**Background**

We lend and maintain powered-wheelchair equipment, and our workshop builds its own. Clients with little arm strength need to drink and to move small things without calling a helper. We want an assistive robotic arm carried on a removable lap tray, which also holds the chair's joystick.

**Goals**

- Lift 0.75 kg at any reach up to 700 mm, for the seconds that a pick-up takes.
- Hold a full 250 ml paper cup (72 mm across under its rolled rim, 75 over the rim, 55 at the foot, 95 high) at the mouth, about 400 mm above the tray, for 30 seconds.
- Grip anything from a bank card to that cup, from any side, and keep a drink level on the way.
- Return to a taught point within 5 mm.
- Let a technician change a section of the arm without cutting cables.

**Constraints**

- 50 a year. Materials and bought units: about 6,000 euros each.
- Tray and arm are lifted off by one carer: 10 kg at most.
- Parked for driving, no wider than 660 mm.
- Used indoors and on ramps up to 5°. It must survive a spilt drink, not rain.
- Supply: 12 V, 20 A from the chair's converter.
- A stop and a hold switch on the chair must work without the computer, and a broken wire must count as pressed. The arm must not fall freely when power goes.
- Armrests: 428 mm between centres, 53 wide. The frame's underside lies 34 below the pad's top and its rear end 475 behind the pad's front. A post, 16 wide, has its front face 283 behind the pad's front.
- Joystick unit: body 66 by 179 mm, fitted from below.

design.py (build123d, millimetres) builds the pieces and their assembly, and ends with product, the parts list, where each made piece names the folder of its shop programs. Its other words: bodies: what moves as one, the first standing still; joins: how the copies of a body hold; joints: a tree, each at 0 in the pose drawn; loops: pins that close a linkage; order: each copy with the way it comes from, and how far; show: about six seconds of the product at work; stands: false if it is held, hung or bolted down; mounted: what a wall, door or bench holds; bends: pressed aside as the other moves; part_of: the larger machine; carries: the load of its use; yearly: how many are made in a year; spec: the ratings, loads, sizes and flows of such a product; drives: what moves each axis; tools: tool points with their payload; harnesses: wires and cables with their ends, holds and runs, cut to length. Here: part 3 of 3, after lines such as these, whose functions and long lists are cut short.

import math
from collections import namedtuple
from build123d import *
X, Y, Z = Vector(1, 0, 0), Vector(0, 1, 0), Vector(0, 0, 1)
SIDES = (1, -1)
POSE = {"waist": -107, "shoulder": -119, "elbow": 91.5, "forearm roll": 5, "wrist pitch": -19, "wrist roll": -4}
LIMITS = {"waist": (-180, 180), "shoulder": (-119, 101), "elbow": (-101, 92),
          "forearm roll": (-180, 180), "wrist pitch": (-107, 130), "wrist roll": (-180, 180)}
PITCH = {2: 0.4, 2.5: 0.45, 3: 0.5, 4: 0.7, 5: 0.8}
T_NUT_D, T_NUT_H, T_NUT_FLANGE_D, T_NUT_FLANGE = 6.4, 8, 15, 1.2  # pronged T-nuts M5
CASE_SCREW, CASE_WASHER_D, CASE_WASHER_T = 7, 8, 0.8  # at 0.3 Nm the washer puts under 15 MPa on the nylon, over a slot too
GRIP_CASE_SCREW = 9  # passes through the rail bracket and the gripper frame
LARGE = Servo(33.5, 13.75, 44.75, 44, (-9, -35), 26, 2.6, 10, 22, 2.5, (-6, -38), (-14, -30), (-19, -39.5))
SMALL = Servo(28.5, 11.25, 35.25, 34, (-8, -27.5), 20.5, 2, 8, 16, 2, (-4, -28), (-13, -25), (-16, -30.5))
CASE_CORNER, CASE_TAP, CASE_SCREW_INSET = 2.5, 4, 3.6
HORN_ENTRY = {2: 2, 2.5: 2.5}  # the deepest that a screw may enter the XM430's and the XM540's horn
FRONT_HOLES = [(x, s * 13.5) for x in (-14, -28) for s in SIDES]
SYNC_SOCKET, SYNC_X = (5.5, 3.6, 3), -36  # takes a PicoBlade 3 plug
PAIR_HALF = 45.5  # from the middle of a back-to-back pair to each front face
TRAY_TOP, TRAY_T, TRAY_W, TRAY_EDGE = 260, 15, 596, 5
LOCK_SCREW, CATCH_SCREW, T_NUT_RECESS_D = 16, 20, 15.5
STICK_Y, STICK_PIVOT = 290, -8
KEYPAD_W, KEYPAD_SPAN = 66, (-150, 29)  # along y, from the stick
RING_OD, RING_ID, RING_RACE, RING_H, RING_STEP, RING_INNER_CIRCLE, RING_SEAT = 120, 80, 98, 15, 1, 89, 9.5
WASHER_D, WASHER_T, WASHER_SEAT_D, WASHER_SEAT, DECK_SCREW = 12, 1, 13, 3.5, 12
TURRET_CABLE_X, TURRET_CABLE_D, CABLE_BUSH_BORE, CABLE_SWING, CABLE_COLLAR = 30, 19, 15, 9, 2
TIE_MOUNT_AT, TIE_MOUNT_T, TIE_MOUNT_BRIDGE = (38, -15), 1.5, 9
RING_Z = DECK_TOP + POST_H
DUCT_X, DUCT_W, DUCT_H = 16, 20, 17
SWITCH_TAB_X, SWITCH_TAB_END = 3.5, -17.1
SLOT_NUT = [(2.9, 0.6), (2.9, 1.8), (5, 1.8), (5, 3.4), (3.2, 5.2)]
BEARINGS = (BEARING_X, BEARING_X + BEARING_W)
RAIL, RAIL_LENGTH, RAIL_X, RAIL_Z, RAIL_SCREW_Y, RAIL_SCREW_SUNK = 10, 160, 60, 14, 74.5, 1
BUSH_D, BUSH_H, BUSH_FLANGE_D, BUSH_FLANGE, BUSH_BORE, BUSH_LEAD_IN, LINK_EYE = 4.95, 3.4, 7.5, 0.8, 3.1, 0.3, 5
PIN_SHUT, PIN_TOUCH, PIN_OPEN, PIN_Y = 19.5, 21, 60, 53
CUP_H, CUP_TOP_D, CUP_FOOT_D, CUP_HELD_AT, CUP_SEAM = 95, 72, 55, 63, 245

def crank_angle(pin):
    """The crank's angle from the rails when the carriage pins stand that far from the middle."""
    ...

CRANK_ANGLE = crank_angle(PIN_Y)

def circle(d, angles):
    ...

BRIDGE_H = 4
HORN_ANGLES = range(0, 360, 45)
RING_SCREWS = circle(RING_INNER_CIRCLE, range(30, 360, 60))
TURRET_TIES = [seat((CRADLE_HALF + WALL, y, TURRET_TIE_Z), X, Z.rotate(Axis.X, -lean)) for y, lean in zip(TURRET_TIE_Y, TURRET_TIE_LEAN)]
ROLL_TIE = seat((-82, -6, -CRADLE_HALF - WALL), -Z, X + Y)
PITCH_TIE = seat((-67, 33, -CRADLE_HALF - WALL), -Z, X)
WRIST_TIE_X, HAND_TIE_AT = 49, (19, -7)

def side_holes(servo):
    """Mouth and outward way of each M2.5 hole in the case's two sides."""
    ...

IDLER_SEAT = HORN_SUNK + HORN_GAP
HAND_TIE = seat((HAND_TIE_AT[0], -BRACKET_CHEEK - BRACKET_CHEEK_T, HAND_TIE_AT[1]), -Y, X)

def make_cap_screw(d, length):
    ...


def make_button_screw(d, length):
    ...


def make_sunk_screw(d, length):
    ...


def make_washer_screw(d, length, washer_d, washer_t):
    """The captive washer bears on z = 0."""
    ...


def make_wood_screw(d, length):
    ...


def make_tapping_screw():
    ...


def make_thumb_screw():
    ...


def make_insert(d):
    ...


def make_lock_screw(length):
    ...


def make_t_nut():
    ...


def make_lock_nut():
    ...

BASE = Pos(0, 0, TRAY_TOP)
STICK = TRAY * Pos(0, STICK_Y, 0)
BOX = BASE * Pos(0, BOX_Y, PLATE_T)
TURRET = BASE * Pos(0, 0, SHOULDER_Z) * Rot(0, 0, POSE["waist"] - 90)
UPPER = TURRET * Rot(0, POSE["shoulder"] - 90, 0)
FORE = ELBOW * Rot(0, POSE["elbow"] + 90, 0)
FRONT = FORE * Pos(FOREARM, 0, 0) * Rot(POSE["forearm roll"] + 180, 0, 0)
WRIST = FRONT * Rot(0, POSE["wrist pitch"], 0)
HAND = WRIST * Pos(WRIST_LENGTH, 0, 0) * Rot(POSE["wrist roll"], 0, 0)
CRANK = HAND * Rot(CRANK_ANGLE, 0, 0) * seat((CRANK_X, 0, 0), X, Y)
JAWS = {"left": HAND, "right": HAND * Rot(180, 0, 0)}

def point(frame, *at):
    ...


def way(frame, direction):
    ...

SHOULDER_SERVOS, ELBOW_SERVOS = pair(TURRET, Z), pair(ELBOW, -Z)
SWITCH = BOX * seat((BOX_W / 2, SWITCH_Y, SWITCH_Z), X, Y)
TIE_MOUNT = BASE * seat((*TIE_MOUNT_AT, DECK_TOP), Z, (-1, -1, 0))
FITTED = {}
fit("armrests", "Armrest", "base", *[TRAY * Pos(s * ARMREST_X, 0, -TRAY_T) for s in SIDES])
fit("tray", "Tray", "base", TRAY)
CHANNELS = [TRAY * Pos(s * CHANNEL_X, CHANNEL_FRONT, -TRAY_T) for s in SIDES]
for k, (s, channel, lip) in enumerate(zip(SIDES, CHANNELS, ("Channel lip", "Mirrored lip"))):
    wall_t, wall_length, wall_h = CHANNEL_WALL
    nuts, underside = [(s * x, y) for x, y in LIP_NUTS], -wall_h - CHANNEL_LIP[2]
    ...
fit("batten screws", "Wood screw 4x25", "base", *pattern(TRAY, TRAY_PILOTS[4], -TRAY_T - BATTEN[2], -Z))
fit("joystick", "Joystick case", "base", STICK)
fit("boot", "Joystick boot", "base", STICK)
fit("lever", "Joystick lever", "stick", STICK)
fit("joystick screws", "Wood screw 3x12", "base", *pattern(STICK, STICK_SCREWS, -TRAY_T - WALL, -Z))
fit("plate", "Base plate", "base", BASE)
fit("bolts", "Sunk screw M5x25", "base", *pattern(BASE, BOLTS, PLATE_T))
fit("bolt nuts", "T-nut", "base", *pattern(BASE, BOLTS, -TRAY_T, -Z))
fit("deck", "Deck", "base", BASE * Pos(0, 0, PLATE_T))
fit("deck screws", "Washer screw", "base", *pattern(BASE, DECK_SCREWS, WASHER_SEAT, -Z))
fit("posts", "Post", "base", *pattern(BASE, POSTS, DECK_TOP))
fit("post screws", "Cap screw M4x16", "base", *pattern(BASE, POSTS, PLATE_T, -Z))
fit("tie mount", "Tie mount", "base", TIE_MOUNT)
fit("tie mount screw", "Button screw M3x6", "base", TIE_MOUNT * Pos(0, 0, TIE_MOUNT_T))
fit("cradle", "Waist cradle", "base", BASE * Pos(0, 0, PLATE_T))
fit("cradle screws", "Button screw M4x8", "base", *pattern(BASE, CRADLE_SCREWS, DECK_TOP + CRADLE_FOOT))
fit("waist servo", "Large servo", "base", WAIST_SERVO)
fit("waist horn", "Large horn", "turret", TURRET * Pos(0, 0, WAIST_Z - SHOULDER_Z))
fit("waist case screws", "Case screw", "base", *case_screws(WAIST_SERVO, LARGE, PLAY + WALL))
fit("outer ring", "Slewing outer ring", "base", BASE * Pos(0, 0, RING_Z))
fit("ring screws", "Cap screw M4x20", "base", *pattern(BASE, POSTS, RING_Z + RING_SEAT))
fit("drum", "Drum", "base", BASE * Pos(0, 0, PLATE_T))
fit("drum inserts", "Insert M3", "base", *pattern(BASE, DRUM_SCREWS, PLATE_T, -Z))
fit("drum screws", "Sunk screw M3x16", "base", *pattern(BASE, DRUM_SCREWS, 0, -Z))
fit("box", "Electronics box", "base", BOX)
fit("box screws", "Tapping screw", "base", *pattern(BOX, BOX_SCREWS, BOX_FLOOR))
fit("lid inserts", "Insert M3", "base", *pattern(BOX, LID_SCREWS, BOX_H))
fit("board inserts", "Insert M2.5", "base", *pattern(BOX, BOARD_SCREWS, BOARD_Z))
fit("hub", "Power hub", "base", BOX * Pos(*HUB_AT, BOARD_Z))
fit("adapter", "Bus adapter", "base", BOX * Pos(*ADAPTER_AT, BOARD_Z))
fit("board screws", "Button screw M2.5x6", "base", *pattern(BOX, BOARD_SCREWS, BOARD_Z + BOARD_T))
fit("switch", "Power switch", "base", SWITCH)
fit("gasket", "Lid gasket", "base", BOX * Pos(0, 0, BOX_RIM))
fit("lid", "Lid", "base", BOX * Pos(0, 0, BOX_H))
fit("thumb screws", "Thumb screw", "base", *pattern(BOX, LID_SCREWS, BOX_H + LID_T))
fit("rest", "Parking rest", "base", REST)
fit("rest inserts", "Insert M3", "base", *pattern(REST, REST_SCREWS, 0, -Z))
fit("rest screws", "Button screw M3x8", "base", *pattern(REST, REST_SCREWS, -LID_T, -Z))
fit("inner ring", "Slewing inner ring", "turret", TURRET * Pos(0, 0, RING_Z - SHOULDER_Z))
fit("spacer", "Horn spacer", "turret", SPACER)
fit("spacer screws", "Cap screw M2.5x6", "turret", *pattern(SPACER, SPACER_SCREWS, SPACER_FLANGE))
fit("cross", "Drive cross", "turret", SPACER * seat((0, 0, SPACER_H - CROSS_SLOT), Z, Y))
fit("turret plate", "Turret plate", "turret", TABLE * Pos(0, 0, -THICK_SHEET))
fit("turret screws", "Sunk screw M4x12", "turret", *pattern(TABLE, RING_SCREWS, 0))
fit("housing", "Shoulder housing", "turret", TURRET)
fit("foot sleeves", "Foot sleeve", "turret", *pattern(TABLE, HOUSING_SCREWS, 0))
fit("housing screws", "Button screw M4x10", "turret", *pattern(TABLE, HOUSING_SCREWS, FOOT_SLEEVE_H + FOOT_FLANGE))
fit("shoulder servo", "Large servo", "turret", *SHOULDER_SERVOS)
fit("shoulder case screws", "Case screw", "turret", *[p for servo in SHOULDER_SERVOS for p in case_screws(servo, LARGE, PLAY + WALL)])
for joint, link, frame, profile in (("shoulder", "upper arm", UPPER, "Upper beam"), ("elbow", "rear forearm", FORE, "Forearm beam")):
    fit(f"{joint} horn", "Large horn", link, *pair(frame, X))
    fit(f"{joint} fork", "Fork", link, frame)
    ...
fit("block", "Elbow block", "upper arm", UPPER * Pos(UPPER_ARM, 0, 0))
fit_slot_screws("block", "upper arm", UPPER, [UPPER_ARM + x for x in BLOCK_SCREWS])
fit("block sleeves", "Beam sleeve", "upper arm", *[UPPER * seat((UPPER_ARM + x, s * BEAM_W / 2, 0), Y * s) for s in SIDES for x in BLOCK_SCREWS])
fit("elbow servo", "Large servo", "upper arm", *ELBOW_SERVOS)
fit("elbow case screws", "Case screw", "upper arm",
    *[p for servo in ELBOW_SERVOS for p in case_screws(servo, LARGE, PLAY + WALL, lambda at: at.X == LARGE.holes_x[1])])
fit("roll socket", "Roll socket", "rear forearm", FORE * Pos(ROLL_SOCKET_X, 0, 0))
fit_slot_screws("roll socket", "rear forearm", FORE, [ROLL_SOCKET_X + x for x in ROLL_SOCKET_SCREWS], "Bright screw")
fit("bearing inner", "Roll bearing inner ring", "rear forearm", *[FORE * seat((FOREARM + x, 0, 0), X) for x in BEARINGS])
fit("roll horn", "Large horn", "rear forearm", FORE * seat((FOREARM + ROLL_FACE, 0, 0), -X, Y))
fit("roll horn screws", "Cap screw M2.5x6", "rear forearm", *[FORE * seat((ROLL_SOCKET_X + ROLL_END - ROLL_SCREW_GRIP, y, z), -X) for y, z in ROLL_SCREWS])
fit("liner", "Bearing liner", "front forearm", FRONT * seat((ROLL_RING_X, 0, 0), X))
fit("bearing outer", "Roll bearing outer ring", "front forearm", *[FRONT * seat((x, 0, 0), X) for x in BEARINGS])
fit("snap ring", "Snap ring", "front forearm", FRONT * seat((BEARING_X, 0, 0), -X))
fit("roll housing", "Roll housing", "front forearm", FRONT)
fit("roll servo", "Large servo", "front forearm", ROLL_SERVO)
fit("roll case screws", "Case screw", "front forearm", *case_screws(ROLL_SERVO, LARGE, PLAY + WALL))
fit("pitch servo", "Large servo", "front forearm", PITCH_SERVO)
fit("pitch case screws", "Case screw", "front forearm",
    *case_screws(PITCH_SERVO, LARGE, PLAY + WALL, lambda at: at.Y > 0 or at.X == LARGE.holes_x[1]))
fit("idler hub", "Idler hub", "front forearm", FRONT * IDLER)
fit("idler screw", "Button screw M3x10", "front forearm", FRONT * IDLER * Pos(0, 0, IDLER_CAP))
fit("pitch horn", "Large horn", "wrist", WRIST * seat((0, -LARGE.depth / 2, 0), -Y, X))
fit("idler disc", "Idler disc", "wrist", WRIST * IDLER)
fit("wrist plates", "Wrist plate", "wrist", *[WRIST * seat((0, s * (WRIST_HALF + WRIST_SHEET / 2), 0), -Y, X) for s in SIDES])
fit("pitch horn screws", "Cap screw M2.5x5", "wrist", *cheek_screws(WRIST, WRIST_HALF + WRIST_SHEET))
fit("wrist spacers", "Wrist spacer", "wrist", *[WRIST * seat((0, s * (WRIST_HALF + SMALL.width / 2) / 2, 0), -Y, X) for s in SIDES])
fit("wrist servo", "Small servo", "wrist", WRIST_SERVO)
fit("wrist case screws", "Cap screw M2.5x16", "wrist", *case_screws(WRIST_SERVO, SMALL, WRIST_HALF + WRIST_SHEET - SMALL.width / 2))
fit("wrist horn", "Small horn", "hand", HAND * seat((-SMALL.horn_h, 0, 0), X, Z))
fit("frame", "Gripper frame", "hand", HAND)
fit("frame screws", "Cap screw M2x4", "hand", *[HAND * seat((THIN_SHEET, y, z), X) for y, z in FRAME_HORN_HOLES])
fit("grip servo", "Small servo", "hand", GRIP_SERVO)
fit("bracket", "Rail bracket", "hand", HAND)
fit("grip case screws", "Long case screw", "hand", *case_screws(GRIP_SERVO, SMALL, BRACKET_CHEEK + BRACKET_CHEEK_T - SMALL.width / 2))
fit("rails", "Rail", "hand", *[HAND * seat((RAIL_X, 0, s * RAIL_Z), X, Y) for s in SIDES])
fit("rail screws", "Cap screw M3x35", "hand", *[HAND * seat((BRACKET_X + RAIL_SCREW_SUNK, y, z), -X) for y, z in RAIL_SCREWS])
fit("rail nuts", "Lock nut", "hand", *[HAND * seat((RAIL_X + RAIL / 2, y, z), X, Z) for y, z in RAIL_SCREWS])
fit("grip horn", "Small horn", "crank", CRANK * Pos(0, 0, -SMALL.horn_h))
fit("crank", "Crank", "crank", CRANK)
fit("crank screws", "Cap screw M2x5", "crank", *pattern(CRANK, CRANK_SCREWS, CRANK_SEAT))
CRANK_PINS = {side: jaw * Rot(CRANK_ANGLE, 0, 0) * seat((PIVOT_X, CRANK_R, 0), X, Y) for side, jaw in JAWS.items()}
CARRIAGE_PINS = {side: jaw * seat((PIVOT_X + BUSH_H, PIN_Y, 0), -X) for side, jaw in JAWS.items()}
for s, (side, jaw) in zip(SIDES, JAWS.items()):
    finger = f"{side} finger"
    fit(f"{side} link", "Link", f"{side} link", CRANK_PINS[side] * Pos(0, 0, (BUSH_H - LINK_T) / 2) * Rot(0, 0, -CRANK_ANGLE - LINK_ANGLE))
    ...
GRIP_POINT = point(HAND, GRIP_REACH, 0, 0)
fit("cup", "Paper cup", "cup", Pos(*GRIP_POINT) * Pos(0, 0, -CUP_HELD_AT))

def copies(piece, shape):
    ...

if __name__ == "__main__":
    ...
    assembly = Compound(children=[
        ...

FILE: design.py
        *copies("Cap screw M2x5", make_cap_screw(2, 5)),  # Cap screw M2x5
        *copies("Cap screw M2.5x5", make_cap_screw(2.5, 5)),  # Cap screw M2.5x5
        *copies("Cap screw M2.5x6", make_cap_screw(2.5, 6)),  # Cap screw M2.5x6
        *copies("Cap screw M2.5x16", make_cap_screw(2.5, 16)),  # Cap screw M2.5x16
        *copies("Cap screw M3x35", make_cap_screw(3, 35)),  # Cap screw M3x35
        *copies("Cap screw M4x16", make_cap_screw(4, 16)),  # Cap screw M4x16
        *copies("Cap screw M4x20", make_cap_screw(4, 20)),  # Cap screw M4x20
        *copies("Button screw M2.5x6", make_button_screw(2.5, 6)),  # Button screw M2.5x6
        *copies("Button screw M3x6", make_button_screw(3, 6)),  # Button screw M3x6
        *copies("Button screw M3x8", make_button_screw(3, 8)),  # Button screw M3x8
        *copies("Button screw M3x10", make_button_screw(3, 10)),  # Button screw M3x10
        *copies("Button screw M4x8", make_button_screw(4, 8)),  # Button screw M4x8
        *copies("Button screw M4x10", make_button_screw(4, 10)),  # Button screw M4x10
        *copies("Button screw M5x10", make_button_screw(5, 10)),  # Button screw M5x10
        *copies("Button screw M5x16", make_button_screw(5, 16)),  # Button screw M5x16
        *copies("Sunk screw M3x16", make_sunk_screw(3, 16)),  # Sunk screw M3x16
        *copies("Sunk screw M4x12", make_sunk_screw(4, 12)),  # Sunk screw M4x12
        *copies("Sunk screw M5x25", make_sunk_screw(5, 25)),  # Sunk screw M5x25
        *copies("Bright screw", make_button_screw(5, 10)),  # Bright screw
        *copies("Washer screw", make_washer_screw(4, DECK_SCREW, WASHER_D, WASHER_T)),  # Washer screw
        *copies("Case screw", make_washer_screw(2.5, CASE_SCREW, CASE_WASHER_D, CASE_WASHER_T)),  # Case screw
        *copies("Long case screw", make_washer_screw(2.5, GRIP_CASE_SCREW, CASE_WASHER_D, CASE_WASHER_T)),  # Long case screw
        *copies("Wood screw 3x12", make_wood_screw(3, 12)),  # Wood screw 3x12
        *copies("Wood screw 3.5x30", make_wood_screw(3.5, 30)),  # Wood screw 3.5x30
        *copies("Wood screw 4x25", make_wood_screw(4, 25)),  # Wood screw 4x25
        *copies("Tapping screw", make_tapping_screw()),  # Tapping screw
        *copies("Thumb screw", make_thumb_screw()),  # Thumb screw
        *copies("Insert M2.5", make_insert(2.5)),  # Insert M2.5
        *copies("Insert M3", make_insert(3)),  # Insert M3
        *copies("Tray lock screw", make_lock_screw(LOCK_SCREW)),  # Tray lock screw
        *copies("Tray catch screw", make_lock_screw(CATCH_SCREW)),  # Tray catch screw
        *copies("T-nut", make_t_nut()),  # T-nut
        *copies("Lock nut", make_lock_nut()),  # Lock nut
    ])


# ================================================================ names of the copies
NAMES, PLACES, BODIES = {}, {}, {}

for label, (piece, body, places) in FITTED.items():
    taken = sum(name.rpartition("-")[0] == piece for name in PLACES)
    NAMES[label] = [f"{piece}-{taken + k + 1}" for k in range(len(places))]
    PLACES.update(zip(NAMES[label], places))
    BODIES.setdefault(body, []).extend(NAMES[label])


def names(*labels):
    return [name for label in labels for name in NAMES[label]]


# ================================================================ pieces
BLACK_PLASTIC, BLACK_METAL = "#1b1b1d plastic", "#1e1f22 anodised"


def made(name, material, finish, **more):
    return {name: {"folder": name.lower().replace(" ", "_"), "material": material, "finish": finish, **more}}


def thread(d, at, along, length, male=False):
    return {"male": male, "d": d, "pitch": PITCH[d], "from": list(Vector(at)), "to": list(Vector(at) + along * length)}


def case_threads(servo):
    return [thread(2.5, at, -out, CASE_TAP) for at, out in side_holes(servo)]


def horn_threads(servo):
    return [thread(servo.horn_screw, (x, y, servo.horn_h), -Z, HORN_ENTRY[servo.horn_screw]) for x, y in circle(servo.circle, HORN_ANGLES)]


LARGE_SERVO = "bus servo XM540-W270-T, 12 V, 10.6 Nm and 4.4 A at stall, 272.5:1 spur gears, driver and 12-bit absolute encoder"
SMALL_SERVO = "bus servo XM430-W350-T, 12 V, 4.1 Nm and 2.3 A at stall, 353.5:1 spur gears, driver and 12-bit absolute encoder"
SLEWING_RING = "slewing ring ball bearing 120 x 80 x 15, aluminium rings"
ROLL_BEARING = "ball bearing 6806-2RS, 30 x 42 x 7"
IDLER_SET = "servo idler bearing set HN13-I101"
JOYSTICK = "tray joystick module with keypad and lead, 24 V, spring-centred"
STANDARDS = {"Cap screw": "ISO4762", "Button screw": "ISO7380", "Sunk screw": "ISO10642", "Wood screw": "WOOD"}
BRIGHT_SCREWS = ("Cap screw M3x35", "Wood screw")

PIECES = {
    **made("Tray", "plywood", "#ece5cf paint"),
    **made("Batten", "oak", "oak"),
    **made("Channel wall", "oak", "oak"),
    **made("Channel lip", "plywood", "oak"),
    **made("Mirrored lip", "plywood", "oak"),
    **made("Base plate", "ABS", BLACK_PLASTIC),
    **made("Post", "aluminium 6061-T6", "aluminium"),
    **made("Deck", "aluminium 5052-H32", BLACK_METAL),
    **made("Waist cradle", "PA12", BLACK_PLASTIC),
    **made("Horn spacer", "aluminium 6061-T6", "aluminium"),
    **made("Drive cross", "brass C360", "brass"),
    **made("Turret plate", "aluminium 5052-H32", BLACK_METAL),
    **made("Drum", "PETG", BLACK_PLASTIC),
    **made("Electronics box", "PA12", BLACK_PLASTIC),
    **made("Lid gasket", "foam", "black foam"),
    **made("Lid", "ABS", BLACK_PLASTIC),
    **made("Parking rest", "PETG", BLACK_PLASTIC),
    **made("Power hub", "FR4", "green plastic"),
    **made("Bus adapter", "FR4", "green plastic"),
    **made("Shoulder housing", "PA12", BLACK_PLASTIC),
    **made("Foot sleeve", "aluminium 6061-T6", BLACK_METAL),
    **made("Fork", "aluminium 5052-H32", BLACK_METAL),
    **made("Fork socket", "PA12", BLACK_PLASTIC),
    **made("Upper beam", "aluminium 6063-T6", BLACK_METAL),
    **made("Elbow block", "PA12", BLACK_PLASTIC),
    **made("Beam sleeve", "aluminium 6061-T6", BLACK_METAL),
    **made("Forearm beam", "aluminium 6063-T6", BLACK_METAL),
    **made("Roll socket", "aluminium 6061-T6", BLACK_METAL),
    **made("Bearing liner", "aluminium 6061-T6", "aluminium"),
    **made("Roll housing", "PA12", BLACK_PLASTIC),
    **made("Wrist plate", "aluminium 5052-H32", BLACK_METAL),
    **made("Wrist spacer", "PETG", BLACK_PLASTIC),
    **made("Gripper frame", "aluminium 5052-H32", BLACK_METAL),
    **made("Rail bracket", "PA12", BLACK_PLASTIC),
    **made("Rail", "aluminium 6063-T6", "aluminium"),
    **made("Crank", "PETG", BLACK_PLASTIC),
    **made("Link", "PETG", BLACK_PLASTIC),
    **made("Pivot bush", "brass C360", "brass"),
    **made("Carriage", "PA12", BLACK_PLASTIC),
    **made("Gib", "acetal (POM)", BLACK_PLASTIC),
    **made("Finger", "PETG", BLACK_PLASTIC),
    **made("Grip pad", "foam", "black foam"),
    "Large servo": {"bought": LARGE_SERVO, "material": "aluminium", "finish": "#232427 paint", "grams": 153,
                    "threads": [*case_threads(LARGE), *[thread(2.5, (x, y, 0), -Z, CASE_TAP) for x, y in FRONT_HOLES],
                                thread(3, (0, 0, IDLER_SEAT - LARGE.depth), Z, 6)]},
    "Large horn": {"bought": LARGE_SERVO, "material": "aluminium", "finish": "aluminium", "grams": 12, "threads": horn_threads(LARGE)},
    "Small servo": {"bought": SMALL_SERVO, "material": "aluminium", "finish": "#232427 paint", "grams": 75, "threads": case_threads(SMALL)},
    "Small horn": {"bought": SMALL_SERVO, "material": "aluminium", "finish": "aluminium", "grams": 7, "threads": horn_threads(SMALL)},
    "Idler hub": {"bought": IDLER_SET, "material": "steel", "finish": "blackened steel", "grams": 3},
    "Idler disc": {"bought": IDLER_SET, "material": "aluminium", "finish": "aluminium", "grams": 6, "threads": horn_threads(LARGE)},
    "Slewing outer ring": {"bought": SLEWING_RING, "material": "aluminium", "finish": "aluminium", "grams": 145},
    "Slewing inner ring": {"bought": SLEWING_RING, "material": "aluminium", "finish": "aluminium", "grams": 125,
                           "threads": [thread(4, (x, y, RING_H), -Z, RING_H - RING_STEP) for x, y in RING_SCREWS]},
    "Roll bearing inner ring": {"bought": ROLL_BEARING, "material": "steel", "finish": "steel", "grams": 10},
    "Roll bearing outer ring": {"bought": ROLL_BEARING, "material": "steel", "finish": "steel", "grams": 16},
    "Snap ring": {"bought": "snap ring for bores SB 42, a retaining clip", "material": "spring steel", "finish": "blackened steel", "grams": 3, "flexible": True},
    "Joystick case": {"bought": JOYSTICK, "material": "ABS", "finish": "#2a2a2e plastic", "grams": 340},
    "Joystick boot": {"bought": JOYSTICK, "material": "rubber", "finish": "black rubber", "grams": 15},
    "Joystick lever": {"bought": JOYSTICK, "material": "ABS", "finish": "#4fe39a plastic", "grams": 25},
    "Power switch": {"bought": "SWITCH rocker"},
    "Tie mount": {"bought": "screw-on cable tie mount 19 x 9.5", "material": "PA6", "finish": BLACK_PLASTIC, "grams": 0.4},
    "Slot nut": {"bought": "T-slot nut M5, 20 series, slot 6", "material": "steel", "finish": "zinc steel", "grams": 2.2,
                 "threads": [thread(5, (0, 0, -SLOT_NUT[0][1]), -Z, SLOT_NUT[-1][1] - SLOT_NUT[0][1])]},
    "Thumb screw": {"bought": "knurled thumb screw M3x8", "material": "steel", "finish": "blackened steel", "grams": 5,
                    "threads": [thread(3, (0, 0, 0), -Z, 8, male=True)]},
    **{piece: {"bought": f"flat knurled thumb screw M5x{length} with nylon locking patch", "material": "steel", "finish": "blackened steel", "grams": 8,
               "threads": [thread(5, (0, 0, 0), -Z, length, male=True)]} for piece, length in (("Tray lock screw", LOCK_SCREW), ("Tray catch screw", CATCH_SCREW))},
    "Washer screw": {"bought": "button head screw M4x12 with a captive 12 mm washer", "material": "steel", "finish": "blackened steel", "grams": 2.3,
                     "threads": [thread(4, (0, 0, 0), -Z, DECK_SCREW - WASHER_T, male=True)]},
    **{piece: {"bought": f"button head screw M2.5x{length} with a captive 8 mm washer", "material": "steel", "finish": "blackened steel", "grams": 0.7,
               "threads": [thread(2.5, (0, 0, 0), -Z, length - CASE_WASHER_T, male=True)]}
       for piece, length in (("Case screw", CASE_SCREW), ("Long case screw", GRIP_CASE_SCREW))},
    "Bright screw": {"bought": "ISO7380 M5x10", "finish": "zinc steel"},
    "Tapping screw": {"bought": "TAPPING 2.9x9.5"},
    "Insert M2.5": {"bought": "INSERT M2.5x4"},
    "Insert M3": {"bought": "INSERT M3x5"},
    "T-nut": {"bought": "pronged T-nut for wood M5 x 8", "material": "steel", "finish": "zinc steel", "grams": 2,
              "threads": [thread(5, (0, 0, T_NUT_FLANGE), -Z, T_NUT_H)]},
    "Lock nut": {"bought": "ISO10511 M3"},
    **{piece: {"bought": piece.replace(kind, standard), "finish": "zinc steel" if piece.startswith(BRIGHT_SCREWS) else "blackened steel"}
       for piece, _, _ in FITTED.values() for kind, standard in STANDARDS.items() if piece.startswith(kind)},
    "Armrest": {"bought": "armrest of the wheelchair", "material": "steel", "finish": "black paint", "grams": 900},
    "Paper cup": {"bought": "paper cup 250 ml", "material": "card", "finish": "#8f5c3a paint", "inside": "white paint", "grams": 8, "prop": True},
}

JOINS = [
    *[[insert, names(host)[0], "press"] for label, host in (
        ("drum inserts", "drum"), ("lid inserts", "box"), ("board inserts", "box"), ("rest inserts", "rest"), ("bolt nuts", "tray"),
        *[(f"{side} crank insert", "crank") for side in JAWS],
        *[(f"{side} carriage insert", f"{side} carriage") for side in JAWS],
        *[(f"{side} finger inserts", f"{side} finger") for side in JAWS]) for insert in names(label)],
    *[[nut, *names(f"lip {k}"), "press"] for k in range(len(CHANNELS)) for nut in names(f"lock {k} nuts")],
    *[[gib, *names(f"{side} carriage"), "press"] for side in JAWS for gib in names(f"{side} gibs")],
    *[[*names(f"{side} pad", f"{side} finger"), "glue"] for side in JAWS],
    # The channels are glued on bare wood: these faces are masked from oil and paint
    *[[*names(a, b), "glue"] for k in range(len(CHANNELS))
      for a, b in ((f"batten {k}", "tray"), (f"wall {k}", "tray"), (f"wall {k}", f"batten {k}"), (f"lip {k}", f"wall {k}"))],
    *[["Tray-1", armrest, "rests"] for armrest in names("armrests")],  # and the lock screws clamp it there
    ["Power switch-1", "Electronics box-1", "snap"],
    *[[piece, *names(host), "press"] for label, host in (
        ("foot sleeves", "housing"), ("block sleeves", "block"), ("bearing inner", "roll socket"), ("bearing outer", "liner")) for piece in names(label)],
    ["Snap ring-1", "Bearing liner-1", "snap"],
    ["Bearing liner-1", "Roll housing-1", "glue"],  # toughened epoxy; 30 K of warmth pulls on it with 0.3 MPa
]


# ================================================================ joints and drives
def axis(name, on, moves, frame, direction, **more):
    return {"name": name, "type": "hinge", "on": on, "moves": moves, "at": point(frame, 0, 0, 0), "axis": way(frame, direction),
            "range": [limit - POSE[name] for limit in LIMITS[name]], **more}


# The folded arm lifts its forearm off the shoulder before the other axes have their room.
UNFOLDED = {"elbow": -90}
# The shoulder has its whole range where both ends of its swing lie beyond the tray; elsewhere the controller keeps it off the tray,
# and over the parking rest it ends at -107 degrees, where the beam lies on the saddle.
CLEAR_OF_TRAY = {"elbow": -150, "waist": 70}
CUP_OUT = {"cup": 80}
JOINTS = [
    axis("waist", "base", "turret", BASE * Pos(0, 0, RING_Z + RING_H / 2), Z, after={**UNFOLDED, "shoulder": 90}),
    axis("shoulder", "turret", "upper arm", UPPER, Y, after=CLEAR_OF_TRAY),
    axis("elbow", "upper arm", "rear forearm", FORE, Y),
    axis("forearm roll", "rear forearm", "front forearm", FRONT * Pos(BEARINGS[-1], 0, 0), X, after=UNFOLDED),
    axis("wrist pitch", "front forearm", "wrist", WRIST, Y, after=UNFOLDED),
    axis("wrist roll", "wrist", "hand", HAND, X, after=UNFOLDED),
    {"name": "gripper", "type": "hinge", "on": "hand", "moves": "crank", "at": point(CRANK, 0, 0, 0), "axis": way(HAND, X),
     "range": [crank_angle(PIN_OPEN) - CRANK_ANGLE, crank_angle(PIN_SHUT) - CRANK_ANGLE], "after": CUP_OUT},
    *[{"name": f"{side} link", "type": "hinge", "on": "crank", "moves": f"{side} link", "at": point(pin, 0, 0, BUSH_H / 2), "axis": way(HAND, X)}
      for side, pin in CRANK_PINS.items()],
    *[{"name": f"{side} finger", "type": "slide", "on": "hand", "moves": f"{side} finger", "at": point(jaw, RAIL_X, PIN_Y, 0), "axis": way(jaw, Y),
       "range": [PIN_SHUT - PIN_Y, PIN_OPEN - PIN_Y], "after": CUP_OUT} for side, jaw in JAWS.items()],
    # The cup is held by the pads' friction alone, and is free in every way once they open
    {"name": "cup", "type": "slide", "on": "hand", "moves": "cup", "at": GRIP_POINT, "axis": [*way(HAND, X)[:2], 0], "range": [0, CUP_OUT["cup"]],
     "comes_out": True, "holds_by": ["Grip pad-1", "Paper cup-1"]},
    # The stick is centred by a spring inside its unit, not by the boot
    {"name": "stick", "type": "ball", "on": "base", "moves": "stick", "at": point(STICK, 0, 0, STICK_PIVOT), "axis": [0, 0, 1],
     "range": [-15, 15], "holds_by": ["Joystick boot-1", "Joystick lever-1"]},
]


def drive(joint, label, stall, speed, horn_is_fixed=False):
    """Peak is the stall torque of the joint's servos, and rated the fifth of it that their maker advises for steady work."""
    cases, horns = names(f"{label} servo"), names(f"{label} horn")
    by = [horns[0], cases[0]] if horn_is_fixed else [cases[0], horns[0]]  # shoulder and elbow have two servos each
    return {"joint": joint, "by": by, "rated": round(len(cases) * stall / 5, 2), "peak": len(cases) * stall, "speed": speed, "brake": False}


# In use the gripper servo is limited to two fifths of its stall current: 30 to 71 N on each carriage. Cups get a third of that.
DRIVES = [drive("waist", "waist", 10.6, 180), drive("shoulder", "shoulder", 10.6, 180), drive("elbow", "elbow", 10.6, 180),
          drive("forearm roll", "roll", 10.6, 180, horn_is_fixed=True), drive("wrist pitch", "pitch", 10.6, 180),
          drive("wrist roll", "wrist", 4.1, 276), drive("gripper", "grip", 4.1, 276)]


# ================================================================ order of assembly
def start(*labels):
    return [{"put": names(*labels)}]


def put(frame, direction, travel, *labels):
    return [{"put": [n for label in labels for n in NAMES.get(label, [label])], "from": way(frame, direction), "travel": travel}]


def drive_in(*labels, travel=30):
    """Screws, nuts and inserts go in along their own axes: one step for each way."""
    steps = {}
    for label in labels:
        for name in NAMES[label]:
            out = way(PLACES[name], Z)
            steps.setdefault((label, *[round(v, 3) for v in out]), {"put": [], "from": out, "travel": travel})["put"].append(name)
    return list(steps.values())


def wrist_side(k):
    """A spacer and a plate close over the wrist servo's plug."""
    return [*[step for label in ("wrist spacers", "wrist plates") for step in put(WRIST, Y * SIDES[k], 20, NAMES[label][k])], drive_in("wrist case screws")[k]]


def servos_in(frame, direction, label):
    return [step for unit in zip(names(f"{label} servo"), names(f"{label} horn")) for step in put(frame, direction, 100, *unit)]


def group(name, *steps):
    return [{"group": name, "steps": sum(steps, [])}]


def forked_beam(joint, frame):
    return (start(f"{joint} beam") + put(frame, -X, 30, f"{joint} socket nuts") + put(frame, -X, 30, f"{joint} socket")
            + drive_in(f"{joint} socket screws") + put(frame, -X, 20, f"{joint} fork") + drive_in(f"{joint} end screws", f"{joint} flange screws"))


def channel_steps(k):
    return group(f"channel {k + 1}", start(f"batten {k}"), put(BASE, -X * SIDES[k], 20, f"wall {k}"), drive_in(f"wall {k} screws", travel=40),
                 put(BASE, -Z, 20, f"lip {k}"), drive_in(f"lip {k} screws", f"lock {k} nuts", travel=50))


def pivots(end):
    return drive_in(*[f"{side} {end} {part}" for side in JAWS for part in ("bush", "screw")], travel=50)


def jaw_steps(side):
    return (group(f"{side} paddle", start(f"{side} finger"), drive_in(f"{side} finger inserts"), put(JAWS[side], -Y, 10, f"{side} pad"))
            + group(f"{side} jaw", start(f"{side} carriage"), drive_in(f"{side} carriage insert"),
                    *[put(JAWS[side], Z * s, 30, gib) for s, gib in zip(SIDES, names(f"{side} gibs"))],
                    put(HAND, X, 20, f"@{side} paddle"), drive_in(f"{side} finger screws")))


# Every machine screw without a lock nut takes a threadlocker that is safe on plastics, except the thumb screws.
# The servos of a pair are pushed together in their slots while the fork goes on. Their case screws, and the roll servo's, are
# tightened after the horn screws, so that each servo settles on its cheek and its joint's axis. The deck's screws take 1 Nm,
# the case screws 0.3 and the roll horn's 0.5. The roll horn's are tightened while the liner's epoxy is wet, which centres the bearings.
# The arm is built standing upright and is folded afterwards
ORDER = sum([
    group("deck", start("deck"), put(BASE, Z, 60, "cradle"), drive_in("cradle screws", travel=50), put(BASE, Z, 60, "tie mount"),
          drive_in("tie mount screw", travel=60), put(BASE, Z, 60, "posts"), drive_in("post screws")),
    group("drum", start("drum"), drive_in("drum inserts")),
    group("box", start("box"), drive_in("lid inserts", "board inserts")),
    group("lid", start("rest"), drive_in("rest inserts"), put(BASE, -Z, 10, "lid"), drive_in("rest screws")),
    group("housing", start("housing"), drive_in("foot sleeves", travel=60)),
    group("upper arm", forked_beam("shoulder", UPPER), put(UPPER, X, 60, "block nuts"), put(UPPER, X, 60, "block"),
          drive_in("block sleeves", "block screws", travel=40), servos_in(UPPER, -Z, "elbow"), drive_in("elbow case screws")),
    group("roll journal", start("liner"), *[put(FORE, -X, 20, *rings) for rings in zip(names("bearing inner")[::-1], names("bearing outer")[::-1])],
          put(FORE, -X, 20, "snap ring"), put(FORE, -X, 25, "roll socket")),  # a tube backs the inner rings while the journal is pressed in
    group("front forearm", start("roll housing"), servos_in(FRONT, X, "roll"), drive_in("roll case screws"),
          servos_in(FRONT, X, "pitch"), drive_in("pitch case screws"), put(FRONT, Y, 20, "idler hub", "idler disc"), drive_in("idler screw"),
          put(FORE, -X, 25, "@roll journal"), drive_in("roll horn screws", travel=60)),
    group("forearm", forked_beam("elbow", FORE), put(FORE, X, 40, "roll socket nuts"), put(FORE, X, 40, "@front forearm"), drive_in("roll socket screws")),
    jaw_steps("left"), jaw_steps("right"),
    group("slide", start("rails"), put(HAND, Y, 80, "@left jaw"), put(HAND, -Y, 80, "@right jaw")),
    group("crank", start("crank"), drive_in("left crank insert", "right crank insert"), put(HAND, X, 10, "left link", "right link"), pivots("crank")),
    group("hand", start("wrist servo", "wrist horn"), put(HAND, X, 20, "frame"), drive_in("frame screws", travel=40), servos_in(HAND, X, "grip"),
          put(HAND, X, 40, "bracket"), drive_in("grip case screws", travel=70), put(HAND, X, 30, "@crank"), drive_in("crank screws"),
          put(HAND, X, 30, "@slide"), drive_in("rail screws", "rail nuts", travel=70), pivots("carriage"),
          wrist_side(1)),
    *[channel_steps(k) for k in range(len(CHANNELS))],
    group("tray", start("tray"), drive_in("bolt nuts"), put(BASE, -Z, 50, "@channel 1"), put(BASE, -Z, 50, "@channel 2"), drive_in("batten screws"),
          put(BASE, -Z, 120, "joystick", "boot", "lever"), drive_in("joystick screws")),
    start("plate"), put(BASE, Z, 20, "@deck"), drive_in("deck screws"), servos_in(BASE, Z, "waist"), drive_in("waist case screws", travel=90),
    put(BASE, Z, 30, "outer ring", "inner ring"), drive_in("ring screws"),
    put(BASE, Z, 80, "@box"), drive_in("box screws"), put(BASE, Z, 40, "hub", "adapter"), drive_in("board screws", "switch"),
    put(BASE, Z, 30, "spacer"), drive_in("spacer screws"), put(BASE, Z, 30, "cross"), put(BASE, Z, 20, "turret plate"), drive_in("turret screws"),
    put(BASE, Z, 90, "@drum"), drive_in("drum screws"),
    put(BASE, -Z, 100, "@tray"), drive_in("bolts", travel=90),
    put(BASE, Z, 20, "@housing"), drive_in("housing screws"), servos_in(BASE, Z, "shoulder"), drive_in("shoulder case screws"),
    [{"put": ["@upper arm"], "turn": {"at": point(UPPER, 0, 0, 0), "axis": way(UPPER, Y), "angle": -POSE["shoulder"]}, "from": [0, 0, 1], "travel": 40}],
    drive_in("shoulder horn screws"),
    put(FORE, X, 30, "@forearm"), drive_in("elbow horn screws"),
    put(WRIST, X, 40, "@hand"), drive_in("pitch horn screws")[1:], wrist_side(0), drive_in("pitch horn screws")[:1],
    put(BASE, Z, 20, "gasket"), put(BASE, Z, 20, "@lid"), drive_in("thumb screws"),
    put(BASE, Y, 600, "armrests"),  # the tray slides onto the armrests until its lugs meet their posts
    *[drive_in(f"catch {k} screw", f"lock {k} screws") for k in range(len(CHANNELS))],
    put(BASE, Z, CUP_H + 10, "cup"),
], [])


# ================================================================ wiring
# Rails: 12 V, 20 A from the chair's converter, which fuses its own lead, comes in at the hub's latching 23 A Mega-Fit socket, through
# a 20 A blade fuse and a MOSFET switch (SQJQ131EL, 1.4 milliohm). A 10 A changeover relay works its gate (11 mA) and the brake, and
# carries none of the servos' supply. 5 V, 0.1 A from the host's USB port feeds the bus adapter only.
# Each servo holds its own driver, encoder and current and heat sensors.
# Two normally closed switches, on the chair where this user and a helper reach them, share the hub's latching Micro-Fit socket.
# Neither needs the host, and a broken wire or a pulled plug counts as pressed:
#   STOP, latching   lies in series with the 0.5 A fuse, the rocker and the relay's coil (30 mA): the MOSFET shuts, and cuts every drive
#   HALT             shuts a gate in the adapter's sending line; every servo's bus watchdog, set to 60 ms, then stops it and holds it
#                    under power until it is cleared, as it does when the host hangs or the USB plug is out
# The joints have no brakes. Whenever the relay drops, its back contact puts 0.33 ohm across the servos' rail, so that the motors brake
# through their drivers' diodes: from the mouth, the elbow sinks with a full cup at 55 degrees a second at most.
# Each branch has its own pair of 6.6 A wires, 6 A contacts and a clip-in 4 A slow fuse. No large servo's socket feeds another servo.
#   branch               lasting A   stall A   way
#   shoulder, each of 2     2.8        4.4     trunk
#   elbow, each of 2        1.4        4.4     trunk > upper arm lead
#   roll, pitch, each       0.9        4.4     trunk > upper arm lead > forearm lead
#   hand                    1.4        3.2     the same > wrist roll servo > gripper lead > gripper servo, limited to 0.9 A
#   waist                   0.9        4.4     waist lead
#   inlet                  12.5       20       the controller shares out the servos' current limits, shoulder and elbow first
# Shoulder and elbow are counted with the arm level under its payload. The wiring bears that without end, but the servos don't:
# the controller allows it for seconds, and draws in a warm arm at 65 C, 15 K before a servo would shut itself off.
# Data runs from servo to servo. A crossed sync lead turns the second servo of each pair against the first, as it faces the other way.
# The joystick's own lead goes to the chair.
VOLTS, SUPPLY_AMPS, GRIP_AMPS, SIGNAL_AMPS = 12, 20, 0.9, 0.03
BRANCH_AMPS = {"shoulder a": 2.8, "shoulder b": 2.8, "elbow a": 1.4, "elbow b": 1.4, "roll": 0.9, "pitch": 0.9, "hand": 1.4, "waist": 0.9}
RAILS = {branch: "+12V_" + branch.upper().replace(" ", "_") for branch in BRANCH_AMPS}
BUS_WIRE, DATA_WIRE = "AWG22 black PTFE", "AWG26 black PTFE"
FLEX_WIRE = "AWG26 black silicone"  # fine-stranded, 4.6 A: the gripper lead, whose short loop follows the wrist roll
# The branches in each Nano-Fit plug: their supplies and then data in the first row, their grounds in the second
WAYS = {"trunk": list(BRANCH_AMPS)[:-1], "upper plug": list(BRANCH_AMPS)[2:-1], "fore plug": list(BRANCH_AMPS)[4:-1], "base": ["waist"]}


def plug(label, side, k=0, sync=False):
    """The socket in the +y or the -y side of a servo."""
    name = NAMES[f"{label} servo"][k]
    servo, place = LARGE if name.startswith("Large") else SMALL, PLACES[name]
    return {"on": name, "by": "PicoBlade 3" if sync else "JST EH 3", "keyed": "both sockets of a servo are alike, and each lead reaches only its own",
            "at": point(place, SYNC_X if sync else servo.socket[0], side * servo.width / 2, servo.socket[1]),
            "out": way(place, Y * side), "row": way(place, X)}


def inline(name, label, frame, at, out, mates):
    """Half of a latching plug pair that lies along a beam."""
    return {"on": NAMES[label][0], "by": f"Nano-Fit 2x{len(WAYS[name]) + 1}", "mates": f"{mates}.{name}",
            "at": point(frame, *at), "out": way(frame, out), "row": way(frame, Y)}


def tie(label, frame, at, along=X, k=0):
    return {"tie": NAMES[label][k], "at": point(frame, *at), "along": way(frame, Vector(along).normalized())}


def contacts(end, branch=None):
    """The pins of ground, supply and data at an end."""
    if end not in WAYS:
        return [f"{end}.{pin}" for pin in (1, 2, 3)]
    row, k = len(WAYS[end]) + 1, WAYS[end].index(branch) + 1 if branch else 1
    return [f"{end}.{pin}" for pin in (row + k, k, row)]


def feed(a, b, *branches, amps=None, wire=BUS_WIRE):
    return [[net, start, end, wire, amps or BRANCH_AMPS[branch]] for branch in branches or WAYS.get(b, [b])
            for net, start, end in zip(("GND", RAILS[branch]), contacts(a, branch), contacts(b, branch))]


def data(a, b, wire=DATA_WIRE):
    return ["DATA", contacts(a)[2], contacts(b)[2], wire, SIGNAL_AMPS]


def data_jumper(a, b):
    return [["GND", f"{a}.1", f"{b}.1", BUS_WIRE, SIGNAL_AMPS], data(a, b)]


def via(frame, *points):
    return [point(frame, *p) for p in points]


def braided(*run):
    return {"via": list(run), "cover": "braid"}


def behind_pair(frame, x):
    return via(frame, (x, -LARGE.width / 2 - 9, -PAIR_HALF))


def pair_leads(label, frame):
    after = NAMES[f"{label} case screws"][-1]
    return [{"name": f"{label.capitalize()} sync lead", "after": after,
             "ends": {"a": plug(label, -1, sync=True), "b": plug(label, 1, 1, sync=True)}, "runs": [["a", 21, *behind_pair(frame, SYNC_X), "b"]],
             "wires": [[net, f"a.{a}", f"b.{b}", "AWG28 black silicone", SIGNAL_AMPS]
                       for net, a, b in (("PWM1>PWM2", 1, 2), ("PWM2>PWM1", 2, 1), ("ENABLE", 3, 3))]},
            {"name": f"{label.capitalize()} jumper", "after": after, "ends": {"a": plug(label, -1), "b": plug(label, 1, 1)},
             "runs": [["a", 22, *behind_pair(frame, LARGE.socket[0]), "b"]], "wires": data_jumper("a", "b")}]


WITH_TURRET, WITH_UPPER_ARM, WITH_FOREARM, WITH_HAND, WITH_WRIST_PLATE = (
    {"after": step} for step in (NAMES["shoulder case screws"][-1], "@upper arm", "@forearm", "@hand", NAMES["wrist plates"][0]))
UPPER_PLUG, FORE_PLUG = ("upper plug", "shoulder beam", UPPER, (130, 11, -14)), ("fore plug", "elbow beam", FORE, (119, 12, -14))
ON_BRIDGE = (0, 0, BRIDGE_H + 2.6)
HARNESSES = [
    {"name": "Switch loop", "after": "Power switch-1",
     "ends": {"hub": {"board": "Power hub-1", "ref": "J2"},
              "switch": {"on": "Power switch-1", "by": "spade 4.8", "at": point(SWITCH, 0, 0, SWITCH_TAB_END), "out": way(SWITCH, -Z),
                         "pins": {pin: point(SWITCH, s * SWITCH_TAB_X, 0, SWITCH_TAB_END) for pin, s in zip("12", SIDES)}}},
     "runs": [["hub", 28, "switch"]],
     "wires": [[net, f"hub.{pin}", f"switch.{pin}", BUS_WIRE, SIGNAL_AMPS] for pin, net in enumerate(("STOP", "ROCKER"), 1)]},
    {"name": "Data lead", "after": "Power switch-1",
     "ends": {"adapter": {"board": "Bus adapter-1", "ref": "J2"}, "hub": {"board": "Power hub-1", "ref": "J5"}}, "runs": [["adapter", 28, "hub"]],
     "wires": [[net, f"adapter.{pin}", f"hub.{pin}", DATA_WIRE, SIGNAL_AMPS] for pin, net in enumerate(("DATA", "GND", "HALT"), 1)]},
    {"name": "Waist lead", "after": "Power switch-1", "ends": {"base": {"board": "Power hub-1", "ref": "J4", "out": [1, 0, 0]}, "waist": plug("waist", 1)},
     "runs": [["base", 130, *via(BOX, (20, -35, 9), (DUCT_X - 3, -46, 6), (DUCT_X - 3, -72, 9)), *via(BASE, (24, 50, 18), (34, 36, 19), (32, 22, 16)), "waist"]],
     "wires": [*feed("base", "waist"), data("base", "waist")]},
    {"name": "Trunk", "after": "Power switch-1",
     "ends": {"trunk": {"board": "Power hub-1", "ref": "J3"},
              "shoulder a": plug("shoulder", 1) | WITH_TURRET, "shoulder b": plug("shoulder", -1, 1) | WITH_TURRET,
              "upper plug": inline(*UPPER_PLUG, -X, "Upper arm lead") | WITH_UPPER_ARM},
     "holds": {"floor": tie("tie mount", TIE_MOUNT, (TIE_MOUNT_BRIDGE, 0, 9)),
               **{name: tie("housing", TURRET * place, (0, 0, BRIDGE_H + 3.5)) | WITH_TURRET for name, place in zip(("turret", "turret side"), TURRET_TIES)},
               "upper root": tie("shoulder beam", UPPER, (95, 15, -13)) | WITH_UPPER_ARM},
     "runs": [["trunk", 165, *via(BOX, (27, -24, 11), (DUCT_X + 6, -46, 9), (DUCT_X + 5, -72, 9)), *via(BASE, (28, 48, 24), (37, 25, 24), (42, 0, 23)), "floor"],
              braided("floor", 161, *via(BASE, (0, -42, 26), (-38, -25, 36), (-36, 2, 56)), *via(TURRET, (TURRET_CABLE_X, 0, -52)), "turret"),
              {"via": ["turret", 27, *via(TURRET, (22, 9, -31), (24.5, 7, -23)), "shoulder a"], "dressed": True},
              {"via": ["turret", 33, *via(TURRET, (22, 5, -31), (24.5, -4, -23)), "shoulder b"], "dressed": True},
              braided("turret", 38, *via(TURRET, (27.5, 22, -37)), "turret side", 215,
                      *via(TURRET, (27, 60, -28), (20, 66, 2), (-5, 66, 12), (-40, 57, -2), (-64, 24, -20)), "upper root", 28, "upper plug")],
     "wires": [*feed("trunk", "shoulder a"), *feed("trunk", "shoulder b"), *feed("trunk", "upper plug"),
               data("trunk", "shoulder a"), data("shoulder b", "upper plug")]},
    *pair_leads("shoulder", SHOULDER_SERVOS[0]),

    {"name": "Upper arm lead", "after": NAMES["elbow case screws"][-1],
     "ends": {"upper plug": inline(*UPPER_PLUG, X, "Trunk"), "elbow a": plug("elbow", 1), "elbow b": plug("elbow", -1, 1),
              "fore plug": inline(*FORE_PLUG, -X, "Forearm lead") | WITH_FOREARM},
     "holds": {"upper middle": tie("shoulder beam", UPPER, (162, 9, -13)), "upper end": tie("shoulder beam", UPPER, (235, 6, -13)),
               "fore root": tie("elbow beam", FORE, (83, 23.6, 0)) | WITH_FOREARM},
     "runs": [braided("upper plug", 25, "upper middle", 75, "upper end"), braided("upper end", 60, "elbow a"), braided("upper end", 62, "elbow b"),
              braided("upper end", 218, *via(UPPER, (255, 18, -22), (262, 46, -35), (248, 54, -56)), "fore root", 39, *via(FORE, (100, 22, -12)), "fore plug")],
     "wires": [*feed("upper plug", "elbow a"), *feed("upper plug", "elbow b"), *feed("upper plug", "fore plug"),
               data("upper plug", "elbow a"), data("elbow b", "fore plug")]},
    *pair_leads("elbow", ELBOW_SERVOS[0]),
    {"name": "Forearm lead", "after": NAMES["roll socket screws"][-1],
     "ends": {"fore plug": inline(*FORE_PLUG, X, "Upper arm lead"), "roll": plug("roll", -1), "pitch": plug("pitch", -1), "hand": plug("wrist", 1) | WITH_HAND},
     "holds": {"fore end": tie("elbow beam", FORE, (146, 11, -13.6)), "housing": tie("roll housing", FRONT * ROLL_TIE, ON_BRIDGE),
               "corner": tie("roll housing", FRONT * PITCH_TIE, ON_BRIDGE), "wrist": tie("wrist plates", WRIST, (25, 29.5, 12)) | WITH_WRIST_PLATE},
     "runs": [braided("fore plug", 20, "fore end", 200, *via(FORE, (186, 28, -26), (196, 42, 4), (200, 22, 28)), "housing", 47, "corner"),
              ["housing", 48, "roll"], {"via": ["housing", 73, *via(FRONT, (-58, 10, -24), (-42, 12, -22), (-33, 19, -20)), "pitch"], "dressed": True},
              braided("corner", 110, *via(FRONT, (-25, 42, -20), (-2, 44, 0)), "wrist"), ["wrist", 40, *via(WRIST, (32, 30, 20), (29, 24, 25)), "hand"]],
     "wires": [*feed("fore plug", "roll"), *feed("fore plug", "pitch"), *feed("fore plug", "hand"), data("fore plug", "roll"), data("pitch", "hand")]},
    {"name": "Roll jumper", "after": NAMES["pitch case screws"][-1], "ends": {"roll": plug("roll", 1), "pitch": plug("pitch", 1)},
     "runs": [["roll", 40, *via(FRONT, (-33, 18, 25)), "pitch"]], "wires": data_jumper("roll", "pitch")},
    {"name": "Gripper lead", "after": "Wrist spacer-2", "ends": {"wrist": plug("wrist", -1), "grip": plug("grip", -1)},
     "holds": {"spacer": tie("wrist spacers", WRIST, (WRIST_TIE_X, -19.4, -6), k=1), "bracket": tie("bracket", HAND * HAND_TIE, (0, 0, 6))},
     "runs": [["wrist", 37, *via(WRIST, (35, -20, 6), (38, -19.4, -5)), "spacer"],
              braided("spacer", 110, *via(WRIST, (62, -32, -10), (68, -64, -12), (75, -38, -9)), "bracket"),
              ["bracket", 43, *via(HAND, (27, -26, 2), (18, -25, 14)), "grip"]],
     "wires": [*feed("wrist", "grip", "hand", amps=GRIP_AMPS, wire=FLEX_WIRE), data("wrist", "grip", FLEX_WIRE)]},
    {"name": "Joystick lead",
     "ends": {"stick": {"on": "Joystick case-1", "by": "lead", "at": point(STICK, 15, KEYPAD_SPAN[0], -27), "out": [0, -1, 0]},
              "chair": {"by": "open", "at": point(STICK, -85, -200, 10 - TRAY_TOP), "out": [0, 0, 1]}},
     "runs": [["stick", 290, *via(STICK, (0, -185, -36), (-35, -205, -100), (-75, -202, -170)), "chair"]],
     "cables": [{"kind": "joystick bus cable", "d": 8, "from": "stick", "to": "chair", "amps": 0.2}]},
]


# ================================================================ at work
def go(seconds, *angles, **more):
    return {"move": {**{name: angle - POSE[name] for name, angle in zip(POSE, angles)}, **more}, "seconds": seconds}


def grip(seconds, pin):
    return {"move": {"gripper": crank_angle(pin) - CRANK_ANGLE}, "seconds": seconds}


AT_THE_MOUTH = (-154, -16, 35, -2, 28, 2)
# The cup is let go about 2 mm above the tray, so that a wrist slightly off level doesn't press its foot into it.
SHOW = [go(0.4, -107, -112, 76, 5, -27, -4), go(0.9, -109, -42, 53, -11, 20, 12), go(0.8, *AT_THE_MOUTH),
        go(0.7, -156, -13, 17, -6, -8, 6), go(0.5, *AT_THE_MOUTH), go(0.9, -90, 12, 44, 0, 64, 1),
        go(0.5, -90.2, 36.3, 42.6, -0.4, 87.5, 0.6), grip(0.2, PIN_OPEN),
        go(0.3, -90.2, 35.1, 50.7, -0.4, 94.4, 0.5, cup=40), go(0.3, -90.2, 35, 58.4, -0.5, 102, 0.5, cup=80), grip(0.5, PIN_TOUCH)]

product = {
    "name": "Wheelchair-mounted assistive robotic arm",
    "yearly": 50,
    "part_of": "powered wheelchair",
    "stands": False,
    "mounted": names("armrests"),
    "pieces": PIECES,
    "bodies": BODIES,
    "joins": JOINS,
    "joints": JOINTS,
    "loops": [{"between": [f"{side} link", f"{side} finger"], "at": point(pin, 0, 0, BUSH_H / 2), "axis": way(HAND, X)} for side, pin in CARRIAGE_PINS.items()],
    "bends": [["Joystick boot-1", "Joystick lever-1"]],
    "drives": DRIVES,
    "carries": [{"on": names("left finger", "right finger"), "newtons": 7.4}],
    "tools": [{"on": "Rail bracket-1", "at": GRIP_POINT, "payload_kg": 0.75}],
    "harnesses": HARNESSES,
    "order": ORDER,
    "show": SHOW,
    # 3.9 kg for the arm, and estimates of 4.1 kg for the tray with its channels and joystick and 1.8 kg for the armrests under it.
    "spec": {"grams": 9800, "volts": VOLTS, "watts": VOLTS * SUPPLY_AMPS,
             "loads": [{"joint": d["joint"], "newton_metres": d["peak"]} for d in DRIVES]},
}
